**Background**

A motorcycle builder needs a side stand for the left of its 250 kg road models. The rider swings it out with a boot, unseen, and leans the machine on it. We will supply 30,000 a year. We are a steel forge and press shop; our presses take steel up to 6 mm.

**Goals**

- Hold itself swung out and folded with at least 2 N m at each end, its own weight not counted, yet yield to 25 N from the boot.
- Stay out while weight rests on it, and come free when the machine is lifted.
- Stand on the ground at least 150 mm outboard of the pivot, measured to the middle of the foot.
- Let the boot's catching point be set over at least 30 mm, to suit different footrests.

**Constraints**

- The parked machine puts about 700 N on the foot. 1.5 kN anywhere on the sole, or a 200 N kick at the catching point, must leave nothing bent.
- Mass: 1.0 kg at most. Works cost: €9 at most.
- 20,000 swings in ten years of rain and road salt, greased once a year.
- Dealers fit it with pliers and spanners.
- The frame's yoke has two 6 mm ears, 45 mm apart. The lower has an 11.6 mm hole, the upper an 11.6 × 13.5 mm slot, long along the parked stand.
- The upper ear's edge runs 25 mm from the pivot axis. It has a stop standing out to 35 mm for the swung-out stand, and beside it a catch 2 mm deep.
- Parked, the yoke's middle is 95 mm above the ground, and the pivot axis leans 33° from vertical, top outboard.
- The stand folds 100° rearward onto a rubber stop on the frame.
- An anchor pin with a 5.5 mm groove lies 72 mm below the yoke's middle along the pivot axis, 25 mm inboard of the axis and 14 mm ahead.

# The design

**Where the leg meets the ground**

The pivot leans 33° from vertical, so a leg square to it slopes down at 33°. From 95 mm up it reaches the ground after 95/sin 33° = 174 mm. That sets the leg: straight for 155 mm, then a 33° knee that lays a 76 mm foot flat. The foot's middle lands 178 mm outboard of the pivot and its tip 216 mm.

The worst ground load is 1.5 kN on that tip: 1.5 kN × 216 mm = 324 N m about the middle of the pivot. Everything from foot to yoke has to pass that on.

**Leg and pivot barrel**

A flattened tube is the light way to make a leg. A 22 × 2 tube has a section modulus of 0.58 cm³, and the 314 N m at its root gives 544 MPa, far over the 355 MPa of S355. A 25 × 3 tube would carry the load, but its flattened foot leaves a fold where salt water sits. I choose a drop forging in S355, which gets taper, knee and foot from one bar, and accept the extra mass.

The section is a round bar with two flats. With the flats facing the dies, the round sides fall away from the parting by themselves. The leg tapers from 20 mm thick at the root to 11.5 mm at the knee, as the moment falls; this saves about 40 g. The foot is 25 mm wide and 7.5 mm thick. With the load on its tip it sees 1.5 kN × 46 mm = 69 N m where it first thins to 7.5 mm, about 310 MPa. The inside of the knee, with 122 N m at its middle on 0.48 cm³ and a quarter more for its curvature, comes to about 320 MPa.

The pivot barrel could be forged on as a boss. At 5° of draft a 43 mm boss grows by 1.9 mm a side, and its bore must be drilled from solid. The €9 aim decides for heavy-wall tube, 19.05 mm across and 43 mm long, welded into a saddle milled in the leg's root. The bore is reamed to 9.75 mm after welding, so that weld distortion doesn't matter. Cost also rules out seals and a grease nipple: the bore runs bare and greased.

**The pin, and a lock worked by the weight**

Over 51 mm between the ears' middles, 324 N m makes 6.4 kN; with half the direct load, 6.8 kN. Taking the pin's bending lever as 6 mm, from the ear's middle to just inside the barrel, the moment is 41 N m. An 8 mm pin would see 815 MPa; a 9.5 mm one sees 485 MPa, which hardened boron steel (640 MPa or more) carries. It is cold headed and cross drilled. A wire clip whose ring snaps round the pin's end holds it, and comes off with pliers.

Flanged bushings, drawn from steel strip, line the yoke's holes. Their 11.5 mm shanks leave 2 mm of travel in the upper slot, so ground load rocks the pin by about 2°. I use this for the lock. A 5 mm stop plate, welded to leg and barrel, reaches past the upper ear with a notched nose. Its flat face ends the swing on the yoke's stop. Under weight the nose drops 2 mm, uses up its 1 mm of running clearance and enters the catch by about 1 mm. A separate latch would lock deeper, but the rider would have to release it.

The plate runs 74 mm out along the leg, so it also backs up the weld at the root. Where it ends, the leg carries 235 N m on 0.91 cm³, about 260 MPa.

**One spring for two resting places**

A torsion spring round the barrel pushes one way only. A tension spring to the frame's anchor crosses the pivot axis and so holds both ends. I put its eye on a tab, 94.5 mm out along the leg and 30 mm below the barrel's middle, so that the spring passes below the pin's head. Dead centre then comes 21° from parked.

The coil is 2.8 mm wire, 17.8 mm outside, wound closed, with 24 turns. Its tapering turns are stiffer, so it flexes like about 15 full ones: 79,000 × 2.8⁴ / (8 × 15³ × 15.4) = 11.7 N/mm. It is stretched 9 mm folded, 26 mm parked and 27 mm at dead centre: 105, 305 and 320 N. With the anchor 29 mm from the axis this gives 2.5 N m folded and 2.3 N m parked.

Loops bent from the coil's own wire would see 320 N × 7.5 mm = 2.4 N m, about 1,100 MPa, and would twist as the leg swings. Separate hooks of 3.5 mm wire, with heads trapped in the coil's coned ends, see about 420 MPa and swivel.

**Reaching the boot**

A 4.5 mm strip tang is lapped onto the foot and bent upward by 35° in two bends. It carries a 9 mm peg in a slot with 43 mm of travel. A row of fixed holes would be simpler, but gives only steps. The 200 N kick at the peg's middle acts 64 mm off the tang's root: 12.7 N m of twist, 143 MPa of shear, equal to about 250 MPa in tension.

The peg's nut, tightened to 5 N m, clamps with about 3.1 kN. At a friction of 0.15 on two faces, that holds 0.9 kN along the slot. The washers, the conical spring washer and the M8 thin nut are bought. The rear washer is 4 mm thick because it bridges a 14 mm slot.

**Making and assembling**

At 30,000 a year, dies pay for the leg, plate, tab, tang and bushings, and headers for the pin and peg. All strip is 5 mm or less, within our presses.

Barrel, leg and stop plate are tacked in a fixture and welded; tab and tang follow. The bore is reamed and masked, and the weldment powder coated. The peg goes on with its washers, nut and threadlocker. The coil's ends are closed over the hooks, the spring is stress relieved and painted, and one hook is hung in the tab. At the motorcycle the free hook goes over the anchor, the pin goes up through yoke, bushings and barrel, and the clip snaps on.

**Check against the brief**

- Holding moment, 2 N m: met, 2.3 N m parked and 2.5 N m folded. Folded, the leg's own weight takes up to about 0.5 N m of this.
- Boot force, 25 N: met. The spring's peak of 3.9 N m, over 250 mm at the inner peg setting, is 16 N before friction, and the leg's weight helps on the way out.
- Stays out under weight, free when lifted: to be tested on the yoke. The bite is only about 1 mm, so the tolerances of yoke, bushings and notch have to be added up first.
- Foot 150 mm outboard: met, 178 mm.
- Setting range 30 mm: met, 43 mm.
- 1.5 kN on the sole: to be tested. By calculation the leg sees about 320 MPa against 355 MPa and the pin 485 MPa against 640 MPa, but the pin's 6 mm lever is an assumption and the root weld isn't worked out. Both need a proper calculation before release.
- 200 N kick: to be tested. The tang is within yield, but I expect the skin at the stop plate's notch just to reach it, without a lasting set. If it does bend, the plate must go from 5 to 6 mm.
- Mass 1.0 kg: met by estimate, about 0.91 kg with weld and paint. A leg forged 10% heavy would make it 0.96 kg.
- 20,000 swings, salt, yearly grease: to be tested. The unsealed bore is the weak spot; should it seize or wear out, it must get seals and a grease nipple after all.
- Pliers and spanners: to be tried. Clip and nut need no more, but the barrel has to be held against about 100 N of spring pull while the pin goes in.
- €9: not costed. Tube barrel, plain greased bore and bought fasteners serve it, but forging, welding and coating are still to be priced.
- Yoke, stops and anchor: the sizes fit, with 2 mm between barrel and ears. The swing is to be tried on the frame.

One more point stays open: the spring tab stands only 11.6 mm above flat ground when parked, so soft ground may reach it. I have to ask the buyer how far the foot may sink; if that is too far for the tab, its eye has to move up.

design.py (build123d, millimetres) builds the pieces and their assembly, and ends with product, the parts list, where each made piece names the folder of its shop programs. Its other words: bodies: what moves as one, the first standing still; joins: how the copies of a body hold; joints: a tree, each at 0 in the pose drawn; holds_by: the pair that keeps a setting, or hand, or load; flexible: thin and springy; springs: their two ends; order: each copy with the way it comes from, and how far; show: about six seconds of the product at work; stands: false if it is held, hung or bolted down; mounted: what a wall, door or bench holds; set: formed after fitting; slack: loose by nature, but captive; part_of: the larger machine; in_place: wound, tied or threaded where it sits; carries: the load of its use; yearly: how many are made in a year; spec: the ratings, loads, sizes and flows of such a product; turn: leaves its place by turning.

FILE: design.py
"""Motorcycle side stand: welded leg, pivot pin with bushings and clip, over-centre spring, boot peg."""
from math import asin, atan2, degrees

from build123d import *


AXIS_Z, LIE_PITCH, LIE_ROLL = 12.8, 7.2, 8.5

# The motorcycle's frame carries the yoke, both stops and the spring's anchor pin, on its left side.
SWING, DEAD_CENTRE = 100, 21  # degrees from parked to folded, and to where the spring crosses the pivot axis
ANCHOR_BEHIND, ANCHOR_ALONG = 29, 72  # from the pivot axis, and along it from the barrel's middle; its groove is 5.5 across
# The spring (12 N/mm, counting on no initial tension) is stretched 26 parked, 27 at dead centre and 9 folded.
# It holds the leg against its stops with 2.3 N m parked and 2.5 N m folded, and gives way to 20 N at the peg.

# Barrel: 3/4 inch heavy-wall tube
BARREL_D, BARREL_L, BARREL_CHAMFER = 19.05, 43, 2
BORE_D, BORE_CHAMFER = 9.75, 0.5  # running fit on the pin, bare of paint and greased

# Clevis pin, 3/8 inch
PIN_D, PIN_L, PIN_CHAMFER = 9.5, 64.5, 1
PIN_HEAD_D, PIN_HEAD_H, PIN_HEAD_R, PIN_NECK_R = 12.7, 3.5, 1, 0.5
CROSS_D, CROSS_FROM_TIP = 2.6, 4
PIN_X = 31.5  # face under the head

# Bushing: its shank fits the yoke, which has an 11.6 hole in its lower ear and an 11.6 x 13.5 slot in its upper one
BUSH_BORE, BUSH_WALL, BUSH_L = 9.7, 0.9, 6.5
BUSH_FLANGE_D, BUSH_R = 17.5, 0.2

# Pretzel clip: a straight leg through the pin, then a ring that rides up the pin's chamfer and snaps round its end
CLIP_WIRE, CLIP_TAIL, CLIP_NOSE, CLIP_LEAN, CLIP_RING_R = 1.6, 13.5, 7, 27, 5.6
CLIP_BENDS = [  # feed, twist, angle, radius
    (CLIP_TAIL + CLIP_NOSE, CLIP_LEAN, 173, 2.7),
    (6.8, CLIP_LEAN, 130, CLIP_RING_R),
    (0, 0, 130, CLIP_RING_R),
]

# Leg: sections are (thickness, height, edge radius) of a round bar with two flats; it tapers on the spring side only
FLANK_X, LEG_START, LEG_MIDDLE, LEG_END = -4, 4, 95, 155
LEG_EDGE_R, FOOT_EDGE_R = 3.5, 2
LEG_ROOT, LEG_WAIST, LEG_KNEE = (20, 22, LEG_EDGE_R), (16.5, 23, LEG_EDGE_R), (11.5, 24, LEG_EDGE_R)
LEG_NOSE, LEG_NOSE_Y = (6, 20, FOOT_EDGE_R), 3  # draft on the end that the saddle takes off
KNEE_R, KNEE_ANGLE = 20, 33
FOOT_T, FOOT_W, FOOT_TIP_W = 7.5, 25, 20
FOOT_L, FOOT_HEEL, FOOT_TOE = 76, 30, 15

# Stop plate: it ends the swing on the yoke's upper ear, and its notch locks there under load; corners from the barrel's middle
PLATE_T, PLATE_R, NOTCH_R = 5, 3, 3
NOTCH_X, NOTCH_Y, NOSE_X, NOSE_Y = -16, 26, -32, 33
PLATE_END_X, PLATE_END_Y = -10.5, 74

# Spring tab: a lug up the leg's flank, a saddle round the leg's back, and a tip with the spring's eye
TAB_T, TAB_W, TAB_R, TAB_Y = 3.5, 12, LEG_EDGE_R, 102
TAB_LUG, TAB_DROOP = 5, 15
TAB_WRAP, TAB_GAP = 35, 0.3  # degrees that the saddle runs on past the middle of the back, and its room for the taper
TAB_REACH, TAB_SWEEP, TAB_HOLE_D = 14.5, 7.5, 5.5
TAB_TIP_R = TAB_HOLE_D / 2 + TAB_T  # a punched eye needs a rim of one thickness

# Toe tang: lapped onto the foot, and skewed rearward; its bends bring the peg out to where a boot finds it
TANG_T, TANG_ROOT_W, TANG_W = 4.5, 16, 25
TANG_LAP, TANG_SKEW = 16, 9
TANG_ROOT, TANG_MIDDLE, TANG_END = 17, 36, 55
TANG_BENDS, TANG_R = (11, 24), 36
SLOT_W, SLOT_TRAVEL = 14, 43

# Peg: its nut, tightened to 5 N m with threadlocker, squeezes the tang's rails between two washers
PEG_D, PEG_L, PEG_TIP_R = 9, 38, 1.5
PEG_AF, PEG_HEX_H, PEG_FLANGE_D, PEG_FLANGE_H = 12, 5.5, 17, 1.5
HEX_CHAMFER = 30
SPIGOT_D, SPIGOT_L = 13.5, 5  # bears on the slot's sides, and ends 1 short of the rear washer
STUD_D, STUD_L, STUD_NECK_D, STUD_NECK_L = 8, 12.5, 7.2, 2  # M8, rolled
NUT_AF, NUT_H = 13, 4
FRONT_WASHER, REAR_WASHER = (14, 20, 1.5), (8.4, 21, 4)  # bore, outside, thickness
SPRING_WASHER = (8.4, 18, 2)  # conical, to keep the squeeze as the paint settles; behind the tang and drawn flat

# Spring: a barrel coil, wound wire to wire, whose ends close over two swivel hooks
COIL_WIRE, COIL_TURNS = 2.8, 24
COIL_CONE = [(0, 3.5), (1, 3.5), (1.5, 4.8), (8.5, 7.5)]  # turns from either end, radius
HOOK_WIRE, HOOK_R, HOOK_TAIL = 3.5, 5.5, 5
HOOK_HEAD_D, HOOK_HEAD_H, HOOK_SEAT = 6, 2, 6.4  # the head and its depth in the coil
HOOK_NECK, HOOK_KINK, HOOK_SHANK, HOOK_BEND = 9, 12, 10, 155
HOOK_BENDS = [(HOOK_NECK, 180, HOOK_KINK, HOOK_R), (HOOK_SHANK, 180, HOOK_BEND, HOOK_R), (HOOK_TAIL, 0, 0, 0)]
SPRING_SPLAY, SPRING_DIP, HOOK_ROLL, HOOK_IN_EYE = 14.5, 3.3, 60, 100
HOOK_PLAY = 0.2  # from the middle of the eye until the hook bears on its rim

COIL_L = COIL_TURNS * COIL_WIRE
ALONG_X, ALONG_Y = Rot(0, 90, 0), Rot(-90, 0, 0)
BASE = (Align.CENTER, Align.CENTER, Align.MIN)


def leg_size(y):
    """The shank's section at y, between its waist and its knee."""
    share = (y - LEG_MIDDLE) / (LEG_END - LEG_MIDDLE)
    return [a + (b - a) * share for a, b in zip(LEG_WAIST, LEG_KNEE)]


def turned(angle, radius):
    """The step along a left-hand bend, for a path that heads along +y."""
    return Pos(-radius, 0) * Rot(0, 0, angle) * Pos(radius, 0)


def wire_path(bends):
    """Centre line of a bent wire that starts along +y."""
    place, edges = Location(), []
    for feed, twist, angle, radius in bends:
        if feed:
            edges.append(place * Edge.make_line((0, 0), (0, feed)))
        place = place * Pos(0, feed) * Rot(0, twist, 0)
        if angle:
            edges.append(place * Edge.make_three_point_arc(*(turned(a, radius).position for a in (0, angle / 2, angle))))
        place = place * turned(angle, radius)
    return Wire(edges)


def bar_section(place, thickness, height, edge_r):
    """A round bar with two flats, across the y axis of place."""
    with BuildSketch() as section:
        Circle(height / 2)
        Rectangle(thickness, 2 * height, mode=Mode.INTERSECT)
        fillet(section.vertices(), edge_r)
    return place * ALONG_Y * section.face()


KNEE = Pos(LEG_KNEE[0] / 2, LEG_END)
SOLE = KNEE * turned(KNEE_ANGLE, KNEE_R) * Pos(LEG_KNEE[0] / 2, 0)
TANG_MID = Pos(0, TANG_ROOT) * turned(TANG_BENDS[0], TANG_R)
TANG_SLOTTED = TANG_MID * Pos(0, TANG_MIDDLE) * turned(TANG_BENDS[1], TANG_R)
TAB_FLANK, TAB_SADDLE_R = leg_size(TAB_Y)[0] / 2, leg_size(TAB_Y)[1] / 2 + TAB_GAP
TAB_CORNER = degrees(asin((TAB_FLANK - TAB_R) / (TAB_SADDLE_R - TAB_R)))  # where the lug's bend runs into the saddle


def make_barrel():
    with BuildPart() as barrel:
        Cylinder(BARREL_D / 2, BARREL_L)
        chamfer(barrel.edges().filter_by(GeomType.CIRCLE), BARREL_CHAMFER)
        Hole(BORE_D / 2)
        chamfer(barrel.edges().filter_by(GeomType.CIRCLE).group_by(SortBy.RADIUS)[0], BORE_CHAMFER)
    return barrel.part


def leg_forging():
    knee = bar_section(KNEE, *LEG_KNEE)
    nose = bar_section(Pos(LEG_ROOT[0] / 2, LEG_NOSE_Y), *LEG_NOSE)
    shank = [bar_section(Pos(size[0] / 2, y), *size) for y, size in ((LEG_START, LEG_ROOT), (LEG_MIDDLE, LEG_WAIST))]
    foot = [bar_section(SOLE * Pos(-t / 2, y), t, w, r) for y, t, w, r in (
        (0, *LEG_KNEE), (FOOT_HEEL, FOOT_T, FOOT_W, FOOT_EDGE_R),
        (FOOT_L - FOOT_TOE, FOOT_T, FOOT_W, FOOT_EDGE_R), (FOOT_L, FOOT_T, FOOT_TIP_W, FOOT_EDGE_R))]
    with BuildPart() as leg:
        loft([nose, *shank, knee], ruled=True)
        revolve(knee, Axis((KNEE * Pos(-KNEE_R, 0)).position, (0, 0, 1)), KNEE_ANGLE)
        loft(foot, ruled=True)
    return leg.part


def make_leg():
    with BuildPart() as leg:
        add(leg_forging())
        with Locations(ALONG_X):  # saddle for the barrel
            Cylinder(BARREL_D / 2, 2 * BARREL_L, mode=Mode.SUBTRACT)
    return leg.part


def make_stop_plate():
    root_y = BARREL_D / 2
    with BuildPart() as plate:
        with BuildSketch() as outline:
            Polygon((FLANK_X, root_y), (FLANK_X, PLATE_END_Y), (PLATE_END_X, PLATE_END_Y), (NOSE_X, NOSE_Y),
                    (NOSE_X, NOTCH_Y), (NOTCH_X, NOTCH_Y), (NOTCH_X, root_y), align=None)
            fillet(outline.vertices().sort_by_distance((NOTCH_X, NOTCH_Y))[0], NOTCH_R)
            fillet([v for v in outline.vertices() if v.X in (NOSE_X, PLATE_END_X)], PLATE_R)
        extrude(amount=PLATE_T)
    return plate.part


def tab_line():
    """Middle of the tab's strip, from the start of the tip round the leg to the end of the lug."""
    with BuildLine() as line:
        crest = JernArc((0, TAB_T / 2), (-1, 0), TAB_R + TAB_T / 2, TAB_DROOP + TAB_WRAP)
        saddle = JernArc(crest @ 1, crest % 1, TAB_SADDLE_R + TAB_T / 2, -TAB_WRAP - TAB_CORNER)
        corner = JernArc(saddle @ 1, saddle % 1, TAB_R + TAB_T / 2, TAB_CORNER - 90)
        PolarLine(corner @ 1, TAB_LUG, direction=corner % 1)
    return line.wire()


def make_spring_tab():
    line = tab_line()
    with BuildPart() as tab:
        with BuildSketch(Plane.XZ):
            trace(line, line_width=TAB_T)
        extrude(amount=TAB_W / 2, both=True)
        with BuildSketch():
            with BuildLine():
                Line((0, -TAB_W / 2), (0, TAB_W / 2))
                CenterArc((TAB_REACH, -TAB_SWEEP), TAB_TIP_R, -150, 270)
            make_hull()
            with Locations((TAB_REACH, -TAB_SWEEP)):
                Circle(TAB_HOLE_D / 2, mode=Mode.SUBTRACT)
        extrude(amount=TAB_T)
    return tab.part


def make_toe_tang():
    with BuildPart() as tang:
        with BuildSketch(Plane.YZ):
            Rectangle(TANG_ROOT, TANG_ROOT_W, align=(Align.MIN, Align.CENTER))
        with BuildSketch(Plane(TANG_MID * Plane.YZ.location)):
            Polygon((0, -TANG_ROOT_W / 2), (TANG_MIDDLE, -TANG_W / 2), (TANG_MIDDLE, TANG_W / 2), (0, TANG_ROOT_W / 2), align=None)
        with BuildSketch(Plane(TANG_SLOTTED * Plane.YZ.location)):
            Rectangle(TANG_END, TANG_W, align=(Align.MIN, Align.CENTER))
            with Locations((TANG_END, 0)):
                Circle(TANG_W / 2)
            with Locations((TANG_END - SLOT_TRAVEL / 2, 0)):
                SlotCenterToCenter(SLOT_TRAVEL, SLOT_W, mode=Mode.SUBTRACT)
        extrude(amount=TANG_T / 2, both=True)
        for end, width, angle in zip((TANG_MID, TANG_SLOTTED), (TANG_ROOT_W, TANG_W), TANG_BENDS):
            with BuildSketch(Plane(end * ALONG_Y)):
                Rectangle(TANG_T, width)
            revolve(axis=Axis((end * Pos(-TANG_R, 0)).position, (0, 0, -1)), revolution_arc=angle)
    return tang.part


def make_clevis_pin():
    with BuildPart() as pin:
        Cylinder(PIN_HEAD_D / 2, PIN_HEAD_H, align=BASE)
        fillet(pin.edges().sort_by(Axis.Z)[-1], PIN_HEAD_R)
        with BuildSketch():
            Circle(PIN_D / 2)
        extrude(amount=-PIN_L)
        fillet(pin.edges().filter_by(GeomType.CIRCLE).group_by(Axis.Z)[1].sort_by(SortBy.RADIUS)[0], PIN_NECK_R)
        chamfer(pin.edges().sort_by(Axis.Z)[0], PIN_CHAMFER)
        with Locations(Pos(0, 0, CROSS_FROM_TIP - PIN_L) * ALONG_Y):
            Hole(CROSS_D / 2)
    return pin.part


def make_bushing():
    with BuildPart() as bushing:
        Cylinder(BUSH_FLANGE_D / 2, BUSH_WALL, align=BASE)
        Cylinder(BUSH_BORE / 2 + BUSH_WALL, BUSH_L, align=BASE)
        fillet(bushing.edges().filter_by(GeomType.CIRCLE).group_by(Axis.Z)[1].sort_by(SortBy.RADIUS)[0], BUSH_R)
        Hole(BUSH_BORE / 2)
        fillet(bushing.edges().group_by(Axis.Z)[0].sort_by(SortBy.RADIUS)[0], BUSH_R + BUSH_WALL)
    return bushing.part


def make_pretzel_clip():
    with BuildPart() as clip:
        with BuildSketch(Plane.XZ):
            Circle(CLIP_WIRE / 2)
        sweep(path=wire_path(CLIP_BENDS))
    return clip.part


def hexagon(across_flats, height):
    """A hexagon standing on z = 0, its upper corners chamfered."""
    with BuildPart() as prism:
        with BuildSketch():
            RegularPolygon(across_flats / 2, 6, major_radius=False)
        extrude(amount=height)
        with BuildSketch(Plane.XZ):
            with Locations(Pos(across_flats / 2, height) * Rot(0, 0, -HEX_CHAMFER)):
                Rectangle(height, height, align=Align.MIN)
        revolve(axis=Axis.Z, mode=Mode.SUBTRACT)
    return prism.part


def make_peg():
    collar = hexagon(PEG_AF, PEG_FLANGE_H + PEG_HEX_H)
    with BuildPart() as peg:
        Cylinder(PEG_D / 2, PEG_L, align=BASE)
        fillet(peg.edges().sort_by(Axis.Z)[-1], PEG_TIP_R)
        add(collar)
        Cylinder(PEG_FLANGE_D / 2, PEG_FLANGE_H, align=BASE)
        for diameter, length in ((SPIGOT_D, SPIGOT_L), (STUD_NECK_D, STUD_NECK_L), (STUD_D, STUD_L - STUD_NECK_L)):
            with BuildSketch(Plane.XY.offset(peg.part.bounding_box().min.Z)):
                Circle(diameter / 2)
            extrude(amount=-length)
    return peg.part


def make_washer(bore, outside, thickness):
    with BuildPart() as washer:
        Cylinder(outside / 2, thickness, align=BASE)
        Hole(bore / 2)
    return washer.part


def make_nut():
    blank = hexagon(NUT_AF, NUT_H)
    with BuildPart() as nut:
        add(blank)
        Hole(STUD_D / 2)
    return nut.part


def coil_radius(turn):
    """Centre-line radius of the coil, so many turns from its start."""
    turn = min(turn, COIL_TURNS - turn)
    for (a, small), (b, large) in zip(COIL_CONE, COIL_CONE[1:]):
        if turn <= b:
            return small + (large - small) * (turn - a) / (b - a)
    return COIL_CONE[-1][1]


def half_turns(least_radius=0):
    """The coil's radius in each half turn."""
    radii = [max(coil_radius(k / 2), least_radius) for k in range(2 * COIL_TURNS + 1)]
    return [round((a + b) / 2, 2) for a, b in zip(radii, radii[1:])]


def make_spring_coil(least_radius=0):
    radii = half_turns(least_radius)
    place, path = Pos(radii[0], 0), []
    for radius in radii:
        path.append(place * Pos(-radius, 0) * Edge.make_helix(COIL_WIRE, COIL_WIRE / 2, radius))
        place = place * turned(180, radius) * Pos(0, 0, COIL_WIRE / 2)
    with BuildPart() as coil:
        with BuildSketch(Plane(path[0] @ 0, z_dir=path[0] % 0)):
            Circle(COIL_WIRE / 2)
        sweep(path=Wire(path), is_frenet=True)
    return coil.part


def make_spring_hook():
    with BuildPart() as hook:
        with BuildSketch(Plane.XZ):
            Circle(HOOK_WIRE / 2)
        sweep(path=wire_path(HOOK_BENDS))
        with Locations(ALONG_Y):
            Cylinder(HOOK_HEAD_D / 2, HOOK_HEAD_H, align=BASE)
    return hook.part


def at(place):
    return list(place.position)


def way(place, *direction):
    return list((place * Pos(*direction)).position - place.position)


PIVOT = Pos(0, 0, AXIS_Z) * Rot(LIE_PITCH, -LIE_ROLL, 0)
CLIP_X = PIN_X - PIN_L + CROSS_FROM_TIP - (CROSS_D - CLIP_WIRE) / 2
LEG = PIVOT * Pos(FLANK_X, 0)
TAB_CREST = LEG * Pos(TAB_FLANK, TAB_Y) * Rot(0, -TAB_WRAP, 0) * Pos(0, 0, -TAB_SADDLE_R - TAB_T - TAB_R)
TAB = TAB_CREST * Rot(0, TAB_WRAP + TAB_DROOP, 0) * Pos(0, 0, TAB_R)
TANG = LEG * SOLE * Pos(-FOOT_T - TANG_T / 2, FOOT_L) * Rot(-TANG_SKEW, 0, 0) * Pos(0, -TANG_LAP)
PEG = TANG * TANG_SLOTTED * Pos(-TANG_T / 2, TANG_END) * Rot(0, -90, 0)
REAR = PEG * Pos(0, 0, -TANG_T) * Rot(180, 0, 0)
EYE = TAB * Pos(TAB_REACH, -TAB_SWEEP, TAB_T / 2)
BIGHT = Pos(0, HOOK_NECK) * turned(-HOOK_KINK, -HOOK_R) * Pos(0, HOOK_SHANK) * turned(HOOK_IN_EYE, HOOK_R)
HOOK = EYE * Rot(0, -TAB_DROOP, 0) * Rot(0, 0, SPRING_SPLAY) * Rot(SPRING_DIP, 0, 0) * Rot(0, -HOOK_ROLL, 0) * Pos(-(BIGHT * Pos(HOOK_PLAY, 0)).position)
COIL = HOOK * Pos(0, HOOK_SEAT) * Rot(90, 0, 0)
FRAME_HOOK = COIL * Pos(0, 0, COIL_L - HOOK_SEAT) * Rot(90, 0, 0) * Rot(0, -HOOK_ROLL, 0)
BIGHT_CENTRE = BIGHT * Pos(-HOOK_R, 0)
SPRING_L = COIL_L + 2 * (BIGHT_CENTRE.position.Y + HOOK_R - HOOK_WIRE / 2 - HOOK_SEAT)  # inside the hooks


def hooked(fold):
    """The joints' values with the leg folded so far from parked, and the free hook over the frame's anchor pin."""
    eye = (PIVOT.inverse() * EYE).position
    behind = Vector(0, -eye.Y, -eye.Z).normalized() * ANCHOR_BEHIND
    pull = behind.rotate(Axis.X, fold - DEAD_CENTRE) + (ANCHOR_ALONG, 0, 0) - eye
    across, along, _ = way(HOOK.inverse() * PIVOT, *pull)
    return {"fold": fold - SWING, "spring": round(degrees(atan2(across, -along)), 1), "stretch": round(pull.length - SPRING_L, 1)}


if __name__ == "__main__":
    bushing, hook = make_bushing(), make_spring_hook()
    assembly = Compound(children=[
        PIVOT * Pos(PIN_X, 0) * ALONG_X * make_clevis_pin(),  # Clevis pin-1
        PIVOT * Pos(PIN_X, 0) * Rot(0, -90, 0) * bushing,  # Bushing-1
        PIVOT * Pos(CLIP_X + CLIP_WIRE / 2, 0) * ALONG_X * bushing,  # Bushing-2
        PIVOT * Pos(CLIP_X, CLIP_TAIL) * Rot(0, -90, 180) * make_pretzel_clip(),  # Pretzel clip-1
        PIVOT * ALONG_X * make_barrel(),  # Barrel-1
        LEG * make_leg(),  # Leg-1
        PIVOT * Pos(0, 0, -PLATE_T / 2) * make_stop_plate(),  # Stop plate-1
        TAB * make_spring_tab(),  # Spring tab-1
        TANG * make_toe_tang(),  # Toe tang-1
        PEG * Pos(0, 0, FRONT_WASHER[2]) * make_peg(),  # Peg-1
        PEG * make_washer(*FRONT_WASHER),  # Front washer-1
        REAR * make_washer(*REAR_WASHER),  # Rear washer-1
        REAR * Pos(0, 0, REAR_WASHER[2]) * make_washer(*SPRING_WASHER),  # Spring washer-1
        REAR * Pos(0, 0, REAR_WASHER[2] + SPRING_WASHER[2]) * make_nut(),  # Nut-1
        COIL * make_spring_coil(),  # Spring coil-1
        HOOK * hook,  # Spring hook-1
        FRAME_HOOK * hook,  # Spring hook-2
    ])

BLACK, YELLOW_ZINC = "black paint", "#b09a50 zinc"
FOOT_LOAD, SPRING_PULL, KICK = 1500, 410, 200  # newtons: the ratings of the foot, the spring's eye and the peg
product = {
    "name": "Motorcycle side stand",
    "yearly": 30000,
    "part_of": "motorcycle",
    "stands": False,
    "mounted": ["Bushing-1", "Bushing-2"],  # in the yoke; in use the frame's anchor pin also holds Spring hook-2
    "pieces": {
        "Leg": {"folder": "leg", "material": "structural steel S355", "finish": BLACK},
        "Barrel": {"folder": "barrel", "material": "structural steel S355", "finish": BLACK},
        "Stop plate": {"folder": "stop_plate", "material": "structural steel S355", "finish": BLACK},
        "Spring tab": {"folder": "spring_tab", "material": "structural steel S355", "finish": BLACK},  # S355MC strip
        "Toe tang": {"folder": "toe_tang", "material": "structural steel S355", "finish": BLACK},
        "Clevis pin": {"folder": "clevis_pin", "material": "bolt steel 23MnB4", "finish": "#7d7058 zinc"},
        "Bushing": {"folder": "bushing", "material": "steel DC01", "finish": YELLOW_ZINC},
        "Pretzel clip": {"folder": "pretzel_clip", "material": "spring steel", "finish": "blackened steel", "flexible": True},
        "Spring coil": {"folder": "spring_coil", "material": "spring steel", "finish": BLACK, "set": True},
        "Spring hook": {"folder": "spring_hook", "material": "spring steel", "finish": BLACK},
        "Peg": {"folder": "peg", "material": "cold-heading steel C10C", "finish": "zinc steel"},
        "Front washer": {"bought": "support washer DIN 988, 14 x 20 x 1.5", "material": "steel", "finish": "zinc steel"},
        "Rear washer": {"bought": "heavy washer DIN 7349 M8, 8.4 x 21 x 4", "material": "steel", "finish": YELLOW_ZINC},
        "Spring washer": {"bought": "conical spring washer DIN 6796 M8, 8.4 x 18 x 2", "material": "spring steel", "finish": YELLOW_ZINC},
        "Nut": {"bought": f"ISO4035 M{STUD_D}", "finish": YELLOW_ZINC},
    },
    "bodies": {
        # The pin is free in its bushings, and rocks 2 degrees in the yoke's slotted upper hole to work the lock
        "pivot": ["Clevis pin-1", "Bushing-1", "Bushing-2", "Pretzel clip-1"],
        "leg": ["Barrel-1", "Leg-1", "Stop plate-1", "Spring tab-1", "Toe tang-1"],
        "peg": ["Peg-1", "Front washer-1", "Rear washer-1", "Spring washer-1", "Nut-1"],
        "leg hook": ["Spring hook-1"],
        "coil": ["Spring coil-1"],
        "frame hook": ["Spring hook-2"],
    },
    "joins": [  # the welds are 4 mm MIG fillets; their beads are not drawn
        ["Leg-1", "Barrel-1", "weld"],  # all round the root
        ["Stop plate-1", "Leg-1", "weld"],  # both sides
        ["Stop plate-1", "Barrel-1", "weld"],  # both sides
        ["Spring tab-1", "Leg-1", "weld"],  # both edges, along the lug and the whole saddle
        ["Toe tang-1", "Leg-1", "weld"],  # across both ends of the lap
        ["Pretzel clip-1", "Clevis pin-1", "snap"],
    ],

    "joints": [
        # Off the motorcycle the leg swings freely. On it, the spring holds the leg against the frame's stop at either end
        {"name": "fold", "type": "hinge", "on": "pivot", "moves": "leg", "at": at(PIVOT), "axis": way(PIVOT, -1, 0, 0),
         "range": [-SWING, 0], "holds_by": "hand"},
        {"name": "peg setting", "type": "slide", "on": "leg", "moves": "peg", "at": at(PEG), "axis": way(PEG, 0, -1, 0),
         "range": [0, SLOT_TRAVEL], "holds_by": ["Rear washer-1", "Toe tang-1"]},
        # The hook hangs on the eye's rim like a chain link, and can tilt every way
        {"name": "spring", "type": "hinge", "on": "leg", "moves": "leg hook", "at": at(HOOK * BIGHT_CENTRE),
         "axis": way(HOOK, 0, 0, 1), "slack": True},
        # Both hooks swivel in their cones, on one axis
        {"name": "leg swivel", "type": "hinge", "on": "leg hook", "moves": "coil", "at": at(COIL), "axis": way(COIL, 0, 0, 1), "slack": True},
        # The free hook is seated in its cone, and goes with it as the coil stretches
        {"name": "stretch", "type": "slide", "on": "coil", "moves": "frame hook", "at": at(FRAME_HOOK), "axis": way(COIL, 0, 0, 1),
         "range": [0, hooked(DEAD_CENTRE)["stretch"]], "holds_by": "load"},
    ],
    "springs": [{"copy": "Spring coil-1", "from": ["leg hook", at(COIL)], "to": ["frame hook", at(COIL * Pos(0, 0, COIL_L))]}],
    "order": [  # as a kit; on the motorcycle the spring is hooked on first, and the pin then goes up through the yoke
        {"put": ["Barrel-1"]},
        {"put": ["Leg-1"], "from": way(PIVOT, 0, 1, 0), "travel": 20},
        {"put": ["Stop plate-1"], "from": way(PIVOT, -1, 0, 0), "travel": 30},
        {"put": ["Spring tab-1"], "from": way(TAB, 0, 0, -1), "travel": 30},
        {"put": ["Toe tang-1"], "from": way(TANG, -1, 0, 0), "travel": 20},
        {"put": ["Front washer-1"], "from": way(PEG, 0, 0, 1), "travel": 10},
        {"put": ["Peg-1"], "from": way(PEG, 0, 0, 1), "travel": 15},
        {"put": ["Rear washer-1"], "from": way(REAR, 0, 0, 1), "travel": 10},
        {"put": ["Spring washer-1"], "from": way(REAR, 0, 0, 1), "travel": 10},
        {"put": ["Nut-1"], "from": way(REAR, 0, 0, 1), "travel": 20},
        {"group": "pin", "steps": [{"put": ["Clevis pin-1"]}, {"put": ["Bushing-1"], "from": way(PIVOT, -1, 0, 0), "travel": 70}]},
        {"put": ["@pin"], "from": way(PIVOT, 1, 0, 0), "travel": 70},
        {"put": ["Bushing-2"], "from": way(PIVOT, -1, 0, 0), "travel": 15},
        {"put": ["Pretzel clip-1"], "in_place": "opened"},  # pushed along its leg until its ring springs over the pin's end
        {"group": "spring", "steps": [
            {"put": ["Spring coil-1"]},
            {"put": ["Spring hook-1"], "from": way(HOOK, 0, 1, 0), "travel": 15},
            {"put": ["Spring hook-2"], "from": way(FRAME_HOOK, 0, 1, 0), "travel": 15}]},
        {"put": ["@spring"], "turn": {"at": at(HOOK * BIGHT_CENTRE), "axis": way(HOOK, 0, 0, -1), "angle": HOOK_BEND - HOOK_IN_EYE},
         "from": way(HOOK * BIGHT, 0, -1, 0), "travel": 15},
    ],
    "carries": [{"on": ["Leg-1"], "newtons": FOOT_LOAD, "way": way(LEG * SOLE, -1, 0, 0)}],
    "spec": {
        "loads": [
            {"on": "Leg-1", "newtons": FOOT_LOAD, "way": way(LEG * SOLE, -1, 0, 0), "at": at(LEG * SOLE * Pos(0, FOOT_L / 2))},
            {"on": "Spring tab-1", "newtons": SPRING_PULL, "way": way(COIL, 0, 0, 1), "at": at(EYE)},
            {"on": "Peg-1", "newtons": KICK, "way": way(PIVOT, 0, 0, -1), "at": at(PEG * Pos(0, 0, PEG_L / 2))},
        ],
    },
    "show": [
        {"move": hooked(SWING), "seconds": 1},
        *[{"move": hooked(SWING * step / 4), "seconds": 0.45, "steady": True} for step in (3, 2, 1, 0, 1, 2, 3, 4)],
        {"move": {"peg setting": SLOT_TRAVEL}, "seconds": 1},
        {"move": {"peg setting": 0, "spring": 0, "stretch": 0}, "seconds": 1},
    ],
}
